We supply replacement work lamps for tractors and other 12 V equipment, and need a sealed beam flood lamp for the housings already on those machines. The filament and optics come as one closed unit, which the driver replaces whole when it burns out.

1. Rating: 35 W at 12.8 V, within 10%, on either polarity.
2. Light: a wide, even flood. At least 500 cd on the axis, and at least 70° wide by 25° high, measured to a tenth of that.
3. Fit: the standard PAR36 housing. The rim is 114.3 mm across, within 0.5 mm, and is clamped from front and back at 8 to 10 mm thick. Behind the seat is a 110 mm bore, 4.5 mm deep, then a lip of 100 mm bore. One notch through the lip, 11 mm wide, stops the lamp from turning; there is 8 mm of depth behind the seat for whatever enters it.
4. Room: no more than 70 mm from front to rear, with the terminals open for wiring. Mass no more than 300 g.
5. Wiring: two terminals at the rear that take a bare wire or a closed eyelet with only a slotted screwdriver. They open at least 2 mm, with at least 4 mm of air between the two sides.
6. Rough handling: each terminal bears 1.2 N m and 80 N of thrust from the screwdriver, and a 50 N pull on the wire, sideways or rearward.
7. Life: at least 250 hours on average, on a vibrating machine.
8. Weather: rain, dust and washing must not reach the filament or the mirror. Mud must wipe off the front.
9. Volume: 200,000 a year. This is a cheap consumable, so cost matters a great deal.

---

## What the brief fixes

The lamp draws 35 / 12.8 = 2.73 A, so the hot filament must have about 4.7 ohms. The housing fixes the rim, the seat and the notch. The hardest mechanical case is the 50 N rearward pull: it lifts a terminal off the glass, so only the electrical feedthrough holds it. Everything inside must stay in inert gas for the life of the lamp.

## The reflector and lens are the bulb

One choice is a small filled capsule inside a separate reflector and lens. It needs a second glass envelope, its own seals and a holder that sets it at the focus. I make the reflector and lens the envelope instead. Both are pressed borosilicate glass, fused round the rim, which also keeps out water and dust. A plastic lens would be lighter, but it can't be fused to glass or hold the argon.

## How deep the mirror can be

The mirror's mouth has a radius of 51.5 mm. With a focal length of 26 mm its depth is 51.5² / (4 × 26) = 25.5 mm, so the coil sits almost in the plane of the mouth and the mirror catches about half the light. A focal length of 20 mm would catch more, but the mirror would be 33.2 mm deep. That adds 7.7 mm and brings the lamp to the 70 mm limit with nothing spare. At 35 mm the mirror is only 18.9 mm deep, and the coil would stand 16 mm in front of the mouth, in the lens glass.

## A coil for 35 W

The coil is 20.5 turns, 1.3 mm in mean diameter and 6 mm long, wound from 0.14 mm tungsten. That is 84 mm of wire. At 2,800 K tungsten has about 0.84 µΩ m, so the resistance is 0.84 × 0.084 / 0.0154 = 4.6 ohms, and the power is 12.8² / 4.6 = 36 W. The coil lies straight across the axis.

## Spreading the beam

The mirror alone would throw a spot, so the lens carries cells at a 6.5 mm pitch, edge to edge. Each rises 2 mm along the coil. At its edge the surface slopes 63°, which bends a ray by about 40° after both faces: 80° in all. Across the coil the rise is 0.7 mm and the slope 24°, for about 12° each way; the coil's own width and its direct light add to that.

The cells are inside, so the outer face is smooth and wipes clean. The glass is 2.6 to 2.8 mm thick at the cells' corners and about 5.5 mm at their centres. The steepest flank keeps about 6° of draft for the pressing plunger.

## Getting current through the glass

A wire sealed straight through the glass is the simplest feedthrough. But the pull acts 11.3 mm from its axis: 50 × 11.3 = 565 N mm. On a 1.5 mm wire, with a section modulus of 0.33 mm³, that is 1,700 MPa. It would bend over.

A closed metal ferrule does the job instead. Its skirt is 11.1 mm across and sunk 1.5 mm in a glass boss. Where it leaves the glass the wall is 0.14 mm, and the same moment gives 565 / 13.6 = 42 MPa. The ferrule is the gas barrier, so the lead passes through a 6 mm hole in the glass with 2.25 mm clear all round.

The ferrule must be drawn from 42% nickel-iron strip, ASTM F30. It expands about 5 ppm/K against the glass's 3.75; ferritic stainless, at about 10, must not be supplied. The edge is ironed to 0.10 mm, so that it gives to the remaining mismatch.

Inside, tin bronze fills the ferrule's tip and shoulder round the lead. It joins the two and backs the shoulder against the pull.

## Terminals that spare the seal

A strip carrying the screw on the ferrule alone would pass all the screwdriver's torque through the glass seal. I give each brass lug a leg with a V-shaped fork, which seats on a glass rib outboard of the boss. The torque about the ferrule's axis is 1.2 × cos 37° = 0.96 N m; at 12.6 mm the fork holds it with about 76 N.

The rearward pull bends the strip beside a tab lanced from its middle, where 10.3 mm of width remains. In 1 mm strip the stress is 50 × 6.9 / 1.72 = 200 MPa, against a yield of about 300 MPa. In 0.8 mm strip it would be over 310 MPa. But a wire that leaves past the head's outer edge acts 3.2 mm farther out, at about 295 MPa even in 1 mm strip. That leaves no margin, so a harder temper or thicker strip must be settled before release.

The screw is a stock brass No. 8-32 × 1/4. An extruded collar gives it 2.2 mm of thread, or 2.8 turns. At 1.2 N m the clamp force is about 1.2 / (0.2 × 0.00417) = 1,440 N, which puts about 85 MPa of shear on the screw's thread, against a shear yield of about 170 MPa. The seat tilts 37° outward, so the two heads face away from each other. Backed out 2.6 mm, the screw still fills the collar; it comes right out for a closed eyelet.

## Rim, step and key

The rim band is 9.4 mm thick at the edge of the housing's bore. The step, with its rounded foot, is about 109.5 mm across and enters the 110 mm bore with about 0.2 mm clear all round. The glass maker's tolerance there has still to be agreed. One key stands 3.3 mm behind the step, where it meets the notched lip. It is 8 mm wide at its end and drafted 10° for pressing.

## Made here and bought

At 200,000 lamps a year, tooling for the pressed and stamped pieces pays. The pressed glass, the tubing and the coil come from specialists. Pressing asks for draft, rounded edges, even walls, and holes along the pull.

The ferrules are deep drawn in steps, so their diameters grow toward the mouth. The lugs come off a progressive die, which asks for one strip thickness and collars clear of the bends. The leads are cut, bent and flattened on a wire former. Screws, brazing slugs and solder preforms are catalogue items.

## Closing the lamp in the right order

1. Sink the ferrules in the hot bosses and fuse on the exhaust tube. Anneal, then aluminise the inside, masked round the lead holes.
2. Weld the coil across both leads in a jig.
3. With the reflector warm and mouth up, drop a 5 × 5 mm slug through each lead hole and melt it under forming gas. Dip the leads in, and let the jig hold the coil at the focus until the braze sets. Each lead ends 0.4 mm short of the ferrule's end, which leaves room to adjust.
4. Fuse on the lens and anneal. Pump out, fill with argon and pinch the tube shut.
5. Clean the ferrule tips with a hydrogen flame, seat the forks on the ribs and solder the lugs.
6. Run in the screws and light the lamp.

## Check against the brief

1. **Rating:** met by calculation, about 36 W against 31.5 to 38.5 W; either polarity works. Each lamp's current is checked when it is lit.
2. **Light:** to be tested. I estimate about 600 cd, and 80° by 30°.
3. **Fit:** met at the drawn sizes, with the step's tolerance open. The rim is 114.3 mm across and 9.1 to 9.4 mm thick over the clamped land. The key reaches 7.3 mm behind the seat, where 8 mm is free, and has about 1 mm of play each side in the notch, so the lamp can turn about 1° either way.
4. **Room:** met. 62.3 mm long with the screws open, and no more than 270 g.
5. **Wiring:** met. The terminals open 2.6 mm, with 4.6 mm of air between the lugs.
6. **Rough handling:** by calculation, the thread bears 1.2 N m, and the lug bears the rearward pull at the screw's axis; at the head's edge that isn't shown. The lug under the other loads, and the ferrule under all of them, are to be tested. I estimate about 205 MPa in the ferrule's shoulder under the rearward pull at the screw's axis, and only if the braze fills it.
7. **Life:** to be tested, with vibration.
8. **Weather:** met for mud, since the front is smooth. The envelope is closed all round, but its seals are to be tested.
9. **Cost:** not costed. The volume suits the tooling, but pieces, tools and labour must be priced before release.

The weak spots are known. The seal is only 1.5 mm deep and depends on the right alloy: the strip to order is F30, not the 430 in the parts list, which must be corrected before anything is ordered. The collar has 2.8 turns and a 0.5 mm wall outside the thread. The fork must be seated while the lug is soldered, or the ferrule takes the torque. The leads have no pilot, so the focus depends on the jig.

design.py (build123d, millimetres) builds the pieces and their assembly, and ends with product, the parts list, where each made piece names the folder of its shop programs. Its other words: bodies: what moves as one, the first standing still; joins: how the copies of a body hold; joints: a tree, each at 0 in the pose drawn; stops: copies that meet at the end of a range; order: each copy with the way it comes from, and how far; show: about six seconds of the product at work; stands: false if it is held, hung or bolted down; mounted: what a wall, door or bench holds; comes_out: pulls right out; part_of: the larger machine; in_place: wound, tied or threaded where it sits; yearly: how many are made in a year; spec: the ratings, loads, sizes and flows of such a product.

FILE: design.py
"""PAR36 sealed beam flood lamp, 12.8 V 35 W, with screw terminals. It lies lens down."""
from math import cos, radians, sin, sqrt, tan

from build123d import *


# Rim
RIM_D = 114.3  # PAR36 seat
FLANGE_D = 113.2
FLANGE_Z, SEAM_Z = 15, 19.5
BAND_Z0, BAND_Z1 = 21, 23.3
STEP_D, STEP_Z0, STEP_Z1 = 107, 24.5, 28.2
DRAFT, EDGE_R, BLEND_R = 10, 1.2, 2

# Lens
LENS_D, LENS_R = 104, 111
NECK_D, NECK_Z = 104.8, 14.4
LENS_WALL, LENS_DRAFT = 2.8, 22  # at the cells' corners, and of the hollow's side
CELL_PITCH, CELL_COLUMNS = 6.5, 16
CELL_RISE_X, CELL_RISE_Y = 2, 0.7  # for a flood of 80 degrees along the coil and 30 across it
BEADS, BEAD_Z, BEAD_H = 48, 17.2, 0.5
BEAD_L, BEAD_D = 6.4, 4

# Reflector
APEX_Z, BACK_FOCAL = 48.5, 28
VERTEX_Z, FOCAL = 45, 26  # the mirror's parabola
FOCUS_Z = VERTEX_Z - FOCAL
MOUTH_R = sqrt(4 * FOCAL * (VERTEX_Z - SEAM_Z))
POLE_X = 11.25
BOSS_D, BOSS_Z, BOSS_SLOPE = 18, 48.7, 34
LEAD_HOLE_D = 6
RIB_X, RIB_Z, RIB_DRAFT = 25.1, 45.7, 20
RIB_W = 3
KEY_X, KEY_Z, KEY_L = 53.3, 31.5, 12
KEY_W = 8

# Exhaust tube
TUBE_D, TUBE_BORE, TUBE_H = 4.3, 2.7, 9.2
NIPPLE_D, NIPPLE_Z = 8.4, 50
PINCH_W, PINCH_H, PINCH_RUN = 5, 2, 1.2
PINCH_T = 2

# Ferrule
FERRULE_ALLOY = "42% nickel-iron, ASTM F30"  # about 5 ppm/K against the glass's 3.75; no stainless steel may replace it
SKIRT_D, WAIST_D, TIP_D = 11.1, 9.4, 5.6
SKIRT_H, WAIST_Z0, WAIST_Z1, TIP_Z, FERRULE_H = 3.9, 4.9, 8.3, 9.3, 12.7
FERRULE_RADII = (1.2, 1, 1.4, 0.8, 0.7)  # from the skirt upward
FERRULE_T, FEATHER_T, FEATHER_H = 0.2, 0.1, 3.4  # the skirt is ironed to a fine edge, so that it yields to the glass
FERRULE_Z = BOSS_Z - 1.5  # only the thin half of that taper is sunk in the glass

# Lug: places on the middle of the strip, from the cup's axis
LUG_Z, BEND_R = 58.5, 1
LUG_T, COLLAR_H = 1, 1.2
LUG_W = 12.7
CORNER_R = 0.5
PLATE_X = 3.9
CUP_BORE, CUP_H = TIP_D + 0.2, 1.5  # the strip stays flat under the cup's punch
TONGUE_X, TONGUE_ANGLE, TONGUE_L, TONGUE_TIP = 5.15, 50, 3.2, 1.75
TONGUE_W = 9.5
TAB_X, TAB_ANGLE, TAB_TIP = 4.9, 35, 0.6
TAB_W = 2.4  # lanced without a gap, so that the strip beside it bears a pull on the wire
SEAT_X, SEAT_ANGLE, SEAT_L = 7.35, 37, 9.1
LEG_LEAN, LEG_L = 12, 9.6
FORK_DEPTH = 2.3  # its V seats on the rib's flanks as the cup is soldered, and takes the screwdriver's torque without play

# Screw: No. 8-32 UNC x 1/4, slotted pan head
THREAD_D, PITCH, SCREW_L = 4.17, 0.794, 6.35
HEAD_D, HEAD_H, HEAD_CROWN, POINT = 8, 2.4, 0.6, 0.5
SLOT_W, SLOT_DEPTH = 1.2, 1.2
SCREW_GAP = 2.6  # backed out to take a wire

# Filament and leads
WIRE_D, COIL_D, COIL_TURNS = 0.14, 1.3, 20.5  # 84 mm of tungsten: 4.6 ohms at 2800 K, 35 W at 12.8 V
COIL_L, COIL_LEG = 6, 3.5
LEAD_D, LEAD_BEND_R, LEAD_ANGLE = 1.5, 3, 45
LEAD_SHANK, LEAD_FLAT = 22, 3
FLAT_T, FLAT_W = 0.4 * LEAD_D, 1.96 * LEAD_D
LEAD_FLOAT = 0.4  # its end floats in the braze, so that a jig can set the focus
LEAD_Z = FERRULE_Z + FERRULE_H - FERRULE_T - LEAD_FLOAT
LEAD_H = LEAD_Z - FOCUS_Z - COIL_D
LEAD_OFFSET = POLE_X - (COIL_L + WIRE_D + FLAT_T) / 2

# Braze and solder, as they set
BRAZE_H = 4.2  # it backs the ferrule's shoulder, which alone would yield to a pull on the wire
SOLDER_D = 7.8
SOLDER_RUN = [(0, 0.7), (-3, 0.8), (-6.2, 1.4)]  # place and height: it covers the tip, and climbs into the tongue's root

ON_BASE = (Align.CENTER, Align.CENTER, Align.MIN)
POLES = [Rot(0, 0, turn) * Pos(POLE_X, 0, 0) for turn in (0, 180)]


def toward(angle):
    return Vector(cos(radians(angle)), sin(radians(angle)))


SHOULDER = Vector(SEAT_X, LUG_T / 2)
HEEL = SHOULDER + toward(-SEAT_ANGLE) * SEAT_L
FOOT = HEEL + toward(-90 - LEG_LEAN) * LEG_L
SEAT = Pos(SEAT_X, 0, LUG_T / 2) * Rot(0, SEAT_ANGLE, 0) * Pos(SEAT_L / 2, 0, LUG_T / 2)
RIB_TAPER = tan(radians(LEG_LEAN)) * tan(radians(RIB_DRAFT))  # the rib narrows outward, so that the leaning fork lies flat on its flanks
FORK_W, FORK_ROOT_W = (RIB_W + 2 * (RIB_X - POLE_X - p.X) * RIB_TAPER + 2 * (RIB_Z - LUG_Z - p.Y) * tan(radians(RIB_DRAFT))
                       for p in (FOOT, FOOT + toward(90 - LEG_LEAN) * FORK_DEPTH))


def parabola(apex, focal, z):
    """From the axis out and down to the height z."""
    r = sqrt(4 * focal * (apex - z))
    return Bezier((0, apex), (r / 2, apex), (r, z))


def sag(radius, r):
    return radius - sqrt(radius**2 - r**2)


def pad(x, length, width, top, depth, draft, taper=0):
    """A drafted block of glass with round edges, hanging from its top face; x and width are its outer end's."""
    with BuildPart(mode=Mode.PRIVATE) as block:
        with BuildSketch(Plane.XY.offset(top)):
            root = width / 2 + length * taper
            Polygon((x, -width / 2), (x, width / 2), (x - length, root), (x - length, -root), align=None)
        extrude(amount=-depth, taper=-draft)
        fillet(block.edges().sort_by(Axis.Z)[4:], EDGE_R / 2)
    return block.part


def make_reflector():
    ferrule = make_ferrule()
    with BuildPart() as reflector:
        with BuildSketch(Plane.XZ):
            with BuildLine():
                back = parabola(APEX_Z, BACK_FOCAL, STEP_Z1)
                step_foot = (STEP_D / 2 + (STEP_Z1 - STEP_Z0) * tan(radians(DRAFT)), STEP_Z0)
                FilletPolyline(back @ 1, (STEP_D / 2, STEP_Z1), step_foot, (RIM_D / 2, BAND_Z1), (RIM_D / 2, BAND_Z0), (FLANGE_D / 2, SEAM_Z), radius=EDGE_R)
                Polyline((FLANGE_D / 2, SEAM_Z), (0, SEAM_Z), (0, APEX_Z))
            make_face()
        revolve()
        fillet(reflector.edges().filter_by(GeomType.CIRCLE).group_by(Axis.Z)[-1].sort_by(SortBy.RADIUS)[0], BLEND_R)
        # Bosses for the ferrules
        with BuildPart() as boss:
            with BuildSketch(Plane.XY.offset(BOSS_Z)):
                with Locations(*POLES):
                    Circle(BOSS_D / 2)
            extrude(amount=-8, taper=-BOSS_SLOPE)
            fillet(boss.edges().group_by(Axis.Z)[-1], BLEND_R)
        fillet(reflector.edges().filter_by(GeomType.BSPLINE), BLEND_R)
        # Ribs under the lugs' legs, and the key
        with PolarLocations(0, len(POLES)):
            add(pad(RIB_X, RIB_X - POLE_X, RIB_W, RIB_Z, 4, RIB_DRAFT, RIB_TAPER))
        add(pad(KEY_X, KEY_L, KEY_W, KEY_Z, KEY_Z - BAND_Z1, DRAFT))
        # Flare where the exhaust tube is fused on
        with BuildSketch(Plane.XZ):
            with BuildLine():
                flare = SagittaArc((TUBE_D / 2, NIPPLE_Z), (NIPPLE_D / 2, APEX_Z - 0.2), -0.3)
                Polyline(flare @ 1, (0, APEX_Z - 0.2), (0, NIPPLE_Z), flare @ 0)
            make_face()
        revolve()
        # Mirror face; its film and the bare ring round each lead hole are not drawn
        with BuildSketch(Plane.XZ):
            with BuildLine():
                mirror_line = parabola(VERTEX_Z, FOCAL, SEAM_Z)
                Polyline(mirror_line @ 1, (0, SEAM_Z), mirror_line @ 0)
            make_face()
        revolve(mode=Mode.SUBTRACT)
        Hole(TUBE_BORE / 2)
        with Locations(*POLES):
            Hole(LEAD_HOLE_D / 2)
        # The glass closes round each ferrule's edge
        with Locations(*[pole * Pos(0, 0, FERRULE_Z) for pole in POLES]):
            add(ferrule, mode=Mode.SUBTRACT)
    return reflector.part


def make_lens():
    inner_r = LENS_R - LENS_WALL
    marks = [(i - CELL_COLUMNS / 2) * CELL_PITCH for i in range(CELL_COLUMNS + 1)]
    with BuildSketch(Plane.XZ) as row:
        with BuildLine():
            valleys = [(x, LENS_WALL + sag(inner_r, x)) for x in marks]
            for left, right in zip(valleys, valleys[1:]):
                SagittaArc(left, right, CELL_RISE_X)
            Polyline(valleys[-1], (marks[-1], BAND_Z1), (marks[0], BAND_Z1), valleys[0])
        make_face()
    # The plunger that presses the hollow: rows of cells that meet edge to edge, right out to the side
    with BuildPart() as plunger:
        for y in marks[:-1]:
            arch = [(y, 0), (y + CELL_PITCH / 2, CELL_RISE_Y), (y + CELL_PITCH, 0)]
            loft([Pos(0, at, sag(inner_r, at) + rise) * row.sketch.face() for at, rise in arch])
        Cone(MOUTH_R - SEAM_Z * tan(radians(LENS_DRAFT)), MOUTH_R, SEAM_Z, align=ON_BASE, mode=Mode.INTERSECT)
    with BuildPart() as bead:
        with BuildSketch(Plane.XY.offset(BEAD_Z)):
            Ellipse(BEAD_D / 2, BEAD_L / 2)
            split(bisect_by=Plane.YZ, keep=Keep.BOTTOM)
        revolve(axis=Axis((0, 0, BEAD_Z), (0, 1, 0)))
    with BuildPart() as lens:
        with BuildSketch(Plane.XZ):
            with BuildLine():
                dome = RadiusArc((0, 0), (LENS_D / 2, sag(LENS_R, LENS_D / 2)), -LENS_R)
                neck = Line(dome @ 1, (NECK_D / 2, NECK_Z))
                FilletPolyline(neck @ 1, (FLANGE_D / 2, FLANGE_Z), (FLANGE_D / 2, SEAM_Z), radius=EDGE_R)
                Polyline((FLANGE_D / 2, SEAM_Z), (0, SEAM_Z), (0, 0))
            make_face()
        revolve()
        with PolarLocations((FLANGE_D - BEAD_D) / 2 + BEAD_H, BEADS, start_angle=180 / BEADS):
            add(bead.part)
        add(plunger.part, mode=Mode.SUBTRACT)
    return lens.part


def make_exhaust_tube():
    """Drawn as it is after the lamp is filled with argon and the end is pinched shut."""
    neck = TUBE_H - PINCH_H - PINCH_RUN
    with BuildPart() as tube:
        Cylinder(TUBE_D / 2, neck, align=ON_BASE)
        with BuildSketch(Plane.XY.offset(neck)):
            Circle(TUBE_D / 2)
        with BuildSketch(Plane.XY.offset(TUBE_H - PINCH_H)):
            Ellipse(PINCH_W / 2, PINCH_T / 2)
        loft()
        extrude(tube.faces().sort_by(Axis.Z)[-1], PINCH_H)
        fillet(tube.edges().sort_by(Axis.Z)[-1], 0.3)
        Cylinder(TUBE_BORE / 2, neck, align=ON_BASE, mode=Mode.SUBTRACT)
    return tube.part


def thimble(inset):
    """The ferrule's outside (inset 0) or the room in it (inset by the wall)."""
    with BuildPart() as body:
        with BuildSketch(Plane.XZ) as section:
            half = [(SKIRT_D / 2, -1), (SKIRT_D / 2, SKIRT_H), (WAIST_D / 2, WAIST_Z0), (WAIST_D / 2, WAIST_Z1), (TIP_D / 2, TIP_Z), (TIP_D / 2, FERRULE_H)]
            Polygon(*half, *[(-r, z) for r, z in reversed(half)], align=None)
            for corners, radius in zip(section.vertices().group_by(Axis.Y)[1:], FERRULE_RADII):
                fillet([v for v in section.vertices() if abs(v.Y - corners[0].Y) < 1e-6], radius)
            if inset:
                offset(amount=-inset)
            Rectangle(SKIRT_D, FERRULE_H, align=Align.MIN, mode=Mode.INTERSECT)
        revolve()
    return body.part


def make_ferrule():
    with BuildPart() as ferrule:
        add(thimble(0))
        add(thimble(FERRULE_T), mode=Mode.SUBTRACT)
        Cone(SKIRT_D / 2 - FEATHER_T, SKIRT_D / 2 - FERRULE_T, FEATHER_H, align=ON_BASE, mode=Mode.SUBTRACT)
    return ferrule.part


def strap(points, width):
    """Strip bent along a middle line."""
    with BuildPart(mode=Mode.PRIVATE) as bent:
        with BuildSketch(Plane.XZ):
            with BuildLine():
                FilletPolyline(*points, radius=BEND_R + LUG_T / 2)
            trace(line_width=LUG_T)
        extrude(amount=width / 2, both=True)
    return bent.part


def make_lug():
    middle = Vector(0, LUG_T / 2)
    root, tab_root = middle - (TONGUE_X, 0), middle + (TAB_X, 0)
    knee = root + toward(180 - TONGUE_ANGLE) * TONGUE_L
    tab_knee = tab_root + toward(TAB_ANGLE) * (SEAT_X - TAB_X)
    with BuildPart() as lug:
        add(strap([middle - (PLATE_X, 0), SHOULDER, HEEL, FOOT], LUG_W))
        add(strap([knee - (TONGUE_TIP, 0), knee, root, middle], TONGUE_W))
        # Tab, lanced through the seat's bend and then raised
        add(strap([middle, SHOULDER, SHOULDER + toward(-SEAT_ANGLE) * TAB_TIP], TAB_W), mode=Mode.SUBTRACT)
        add(strap([middle, tab_root, tab_knee, tab_knee + toward(TAB_ANGLE - SEAT_ANGLE) * TAB_TIP], TAB_W))
        # Fork
        with BuildSketch(Plane(Pos(FOOT.X, 0, FOOT.Y) * Rot(0, LEG_LEAN, 0) * Plane.YZ.location)):
            Polygon((-FORK_W / 2, 0), (FORK_W / 2, 0), (FORK_ROOT_W / 2, FORK_DEPTH), (-FORK_ROOT_W / 2, FORK_DEPTH), align=None)
        extrude(amount=LUG_T, both=True, mode=Mode.SUBTRACT)
        fillet([e for e in lug.edges().filter_by(GeomType.LINE) if abs(e.length - LUG_T) < 1e-4 and abs(e.center().Y) > TAB_W / 2 + 0.01], CORNER_R)
        # Cup and threaded collar
        for place, bore, height in [(Pos(0, 0, LUG_T), CUP_BORE, CUP_H), (SEAT, THREAD_D, COLLAR_H)]:
            with Locations(place * Rot(180, 0, 0)):
                Cylinder((bore + LUG_T) / 2, LUG_T + height, align=ON_BASE)
                Cylinder(bore / 2, LUG_T + height, align=ON_BASE, mode=Mode.SUBTRACT)
    return lug.part


def make_screw():
    with BuildPart() as screw:
        with BuildSketch(Plane.XZ) as section:
            with BuildLine():
                edge = (HEAD_D / 2, HEAD_H - HEAD_CROWN)
                Polyline((0, HEAD_H), (0, -SCREW_L), (THREAD_D / 2 - POINT, -SCREW_L), (THREAD_D / 2, POINT - SCREW_L), (THREAD_D / 2, 0), (HEAD_D / 2, 0), edge)
                TangentArc((0, HEAD_H), edge, tangent=(1, 0))
            make_face()
            fillet(section.vertices().group_by(Axis.X)[-1].sort_by(Axis.Y)[-1], 1)
            fillet(section.vertices().group_by(Axis.X)[-1].sort_by(Axis.Y)[0], 0.4)
        revolve()
        with Locations((0, 0, HEAD_H)):
            Box(HEAD_D + 1, SLOT_W, 2 * SLOT_DEPTH, mode=Mode.SUBTRACT)
    return screw.part


def make_lead():
    flat_z = LEAD_FLAT - LEAD_H
    with BuildPart() as lead:
        with BuildLine(Plane.XZ):
            crank_z = -LEAD_SHANK - LEAD_OFFSET / tan(radians(LEAD_ANGLE))
            FilletPolyline((0, 0), (0, -LEAD_SHANK), (-LEAD_OFFSET, crank_z), (-LEAD_OFFSET, flat_z + 1.2 * LEAD_D), radius=LEAD_BEND_R)
        with BuildSketch():
            Circle(LEAD_D / 2)
        sweep()
        with BuildSketch(Pos(-LEAD_OFFSET, 0, flat_z + 1.2 * LEAD_D) * Plane.XY):
            Circle(LEAD_D / 2)
        with BuildSketch(Pos(-LEAD_OFFSET, 0, flat_z) * Plane.XY):
            Rectangle(FLAT_T, FLAT_W)
        loft()
        with Locations((-LEAD_OFFSET, 0, -LEAD_H)):
            Box(FLAT_T, FLAT_W, LEAD_FLAT, align=ON_BASE)
    return lead.part


def make_filament():
    """One straight coil across the axis (form C-6), with a leg up from each end."""
    turns = [toward(180 + 45 * i) * (COIL_D / 2) for i in range(int(COIL_TURNS * 8) + 1)]
    coil = [Vector(COIL_L * (i / (len(turns) - 1) - 0.5), p.X, p.Y) for i, p in enumerate(turns)]
    leg = [Vector(0, 0, COIL_LEG * i / 7) for i in range(1, 8)]
    with BuildPart() as filament:
        with BuildLine():
            path = Spline(*[coil[0] + p for p in reversed(leg)], *coil, *[coil[-1] + p for p in leg])
        with BuildSketch(Plane(path @ 0, z_dir=path % 0)):
            Circle(WIRE_D / 2)
        sweep()
    return filament.part


def make_braze_plug():
    """Fills the ferrule's tip and shoulder round the lead."""
    with BuildPart() as plug:
        add(thimble(FERRULE_T))
        split(bisect_by=Plane.XY.offset(FERRULE_H - FERRULE_T - BRAZE_H))
        Cylinder(LEAD_D / 2, LEAD_Z - FERRULE_Z, align=ON_BASE, mode=Mode.SUBTRACT)
    return plug.part


def make_solder_cap():
    """Fills the gap between cup and ferrule, and pools on the strip."""
    lug, tip = make_lug(), Pos(0, 0, FERRULE_Z - LUG_Z) * thimble(0)
    with BuildPart() as cap:
        for x, height in SOLDER_RUN:
            with BuildSketch(Plane.YZ.offset(x)):
                with BuildLine():
                    ridge = SagittaArc((-SOLDER_D / 2, LUG_T), (SOLDER_D / 2, LUG_T), height)
                    Line(ridge @ 1, ridge @ 0)
                make_face()
        loft()
        revolve(cap.faces().sort_by(Axis.X)[-1].split(Plane.XZ), revolution_arc=180)
        with Locations((0, 0, -CUP_H)):
            Cylinder(CUP_BORE / 2, CUP_H + LUG_T, align=ON_BASE)
        add([lug, tip], mode=Mode.SUBTRACT)
    return cap.part


LUGS = [pole * Pos(0, 0, LUG_Z) for pole in POLES]
SCREWS = [lug * SEAT * Pos(0, 0, SCREW_GAP) for lug in LUGS]

if __name__ == "__main__":
    ferrule, lug, screw, lead, plug, cap = make_ferrule(), make_lug(), make_screw(), make_lead(), make_braze_plug(), make_solder_cap()
    assembly = Compound(children=[
        make_reflector(),  # Reflector-1
        make_lens(),  # Lens-1
        Pos(0, 0, NIPPLE_Z) * make_exhaust_tube(),  # Exhaust tube-1
        Pos(0, 0, FOCUS_Z) * make_filament(),  # Filament-1
        *[pole * Pos(0, 0, FERRULE_Z) * ferrule for pole in POLES],  # Ferrule
        *[pole * Pos(0, 0, FERRULE_Z) * plug for pole in POLES],  # Braze plug
        *[pole * Pos(0, 0, LEAD_Z) * lead for pole in POLES],  # Lead wire
        *[place * lug for place in LUGS],  # Terminal lug
        *[place * cap for place in LUGS],  # Solder cap
        *[place * screw for place in SCREWS],  # Terminal screw
    ])

UP, DOWN = [0, 0, 1], [0, 0, -1]
SIDES = {1: Plane(SCREWS[0]), 2: Plane(SCREWS[1])}
product = {
    "name": "PAR36 sealed beam flood lamp",
    "yearly": 200000,
    "pieces": {
        # Clear glass with the mirror seen through it, bought bare and aluminised once ferrules and tube are sealed in
        "Reflector": {"bought": "pressed borosilicate glass reflector PAR36", "material": "glass", "finish": "#e2e4df satin silver", "inside": "chrome"},
        "Lens": {"bought": "pressed borosilicate glass flood lens PAR36", "material": "glass", "finish": "clear"},
        "Exhaust tube": {"bought": "borosilicate glass tube 4.3 x 0.8", "material": "glass", "finish": "clear"},  # bought as open tubing
        "Filament": {"bought": "tungsten lamp filament C-6, 12.8 V 35 W", "material": "tungsten", "finish": "steel"},
        "Ferrule": {"folder": "ferrule", "material": "stainless steel 430", "finish": "blackened steel"},  # nickel plated; the sealing flame turns it black
        "Lead wire": {"folder": "lead_wire", "material": "cold-heading steel C10C", "finish": "nickel"},
        "Terminal lug": {"folder": "terminal_lug", "material": "brass C260", "finish": "brass",
                         "threads": [{"male": False, "d": THREAD_D, "pitch": PITCH, "from": SEAT.position, "to": (SEAT * Pos(0, 0, -LUG_T - COLLAR_H)).position}]},
        "Terminal screw": {"bought": "brass slotted pan head machine screw No. 8-32 x 1/4, ASME B18.6.3", "material": "brass", "finish": "brass",
                           "threads": [{"male": True, "d": THREAD_D, "pitch": PITCH, "from": [0, 0, 0], "to": [0, 0, -SCREW_L]}]},
        "Braze plug": {"bought": "tin bronze brazing slug CuSn12, 5 x 5", "material": "bronze", "finish": "bronze"},  # drawn as set
        "Solder cap": {"bought": "solder preform Sn95Sb5", "material": "tin solder", "finish": "tin"},  # drawn as set
    },
    "bodies": {"lamp": ["Reflector-1"], **{f"screw {n}": [f"Terminal screw-{n}"] for n in SIDES}},
    "joins": [
        ["Lens-1", "Reflector-1", "weld"],  # glass fused by flame
        ["Exhaust tube-1", "Reflector-1", "weld"],  # glass fused by flame
        *[join for n in SIDES for join in (
            [f"Ferrule-{n}", "Reflector-1", "weld"],  # a glass-to-metal seal: only the glass melts
            [f"Braze plug-{n}", f"Ferrule-{n}", "solder"],  # a torch braze on nickel plate; forming gas inside the ferrule reduces the oxide, so there is no flux
            [f"Braze plug-{n}", f"Lead wire-{n}", "solder"],
            ["Filament-1", f"Lead wire-{n}", "weld"],  # resistance weld
            [f"Terminal lug-{n}", f"Ferrule-{n}", "solder"],  # soft solder on nickel plate, once a hydrogen flame has reduced the tip's oxide
            [f"Solder cap-{n}", f"Terminal lug-{n}", "solder"],
            [f"Solder cap-{n}", f"Ferrule-{n}", "solder"],
        )],
    ],
    "joints": [{"name": f"terminal {n}", "type": "screw", "on": "lamp", "moves": f"screw {n}", "at": side.origin, "axis": side.z_dir,
                "pitch": PITCH, "range": [-360 * SCREW_GAP / PITCH, 360 * (SCREW_L - SCREW_GAP + 0.5) / PITCH], "comes_out": True} for n, side in SIDES.items()],
    "stops": [{"joint": f"terminal {n}", "at": -360 * SCREW_GAP / PITCH, "between": [f"Terminal screw-{n}", f"Terminal lug-{n}"]} for n in SIDES],
    "order": [
        {"put": ["Reflector-1"]},
        {"put": ["Ferrule-1", "Ferrule-2"], "from": UP, "travel": 15},
        {"put": ["Exhaust tube-1"], "from": UP, "travel": 15},  # then the glass is annealed and aluminised
        {"put": ["Braze plug-1", "Braze plug-2"], "in_place": "poured"},  # with the reflector warm and mouth up, a slug drops through each lead hole and is melted
        # One jig holds both leads while the coil is welded on, dips them in the molten braze, and keeps the coil at the focus until that has set
        {"group": "mount", "steps": [{"put": ["Filament-1"]}, {"put": ["Lead wire-1"], "from": [1, 0, 0], "travel": 10}, {"put": ["Lead wire-2"], "from": [-1, 0, 0], "travel": 10}]},
        {"put": ["@mount"], "from": DOWN, "travel": 45},
        {"put": ["Lens-1"], "from": DOWN, "travel": 20},  # then the lamp is pumped out, filled with argon and its tube pinched shut
        {"put": ["Terminal lug-1", "Terminal lug-2"], "from": UP, "travel": 20},
        {"put": ["Solder cap-1", "Solder cap-2"], "from": UP, "travel": 10},
        *[{"put": [f"Terminal screw-{n}"], "from": side.z_dir, "travel": 12} for n, side in SIDES.items()],
    ],

    "show": [
        {"move": {"terminal 1": 760, "terminal 2": 760}, "seconds": 1.2},
        {"move": {"terminal 1": -720, "terminal 2": -720}, "seconds": 2.3},
        {"light": True, "seconds": 2.5},
    ],
    "stands": False,
    "mounted": ["Reflector-1", "Lens-1"],  # the housing clamps the rim from both sides
    "part_of": "tractor work lamp",
    "spec": {"volts": 12.8, "watts": 35, "size": [RIM_D, RIM_D, 62.5], "grams": 270,
             "loads": [{"on": "Terminal screw-1", "newtons": 80, "way": -SIDES[1].z_dir},  # a screwdriver's thrust
                       {"joint": "terminal 1", "newton_metres": 1.2},  # and its torque
                       {"on": "Terminal screw-2", "newtons": 50, "way": [0, 1, 0]},  # a pull on the wire, sideways
                       {"on": "Terminal screw-2", "newtons": 50, "way": UP, "at": (LUGS[1] * SEAT).position}]},  # and rearward
}
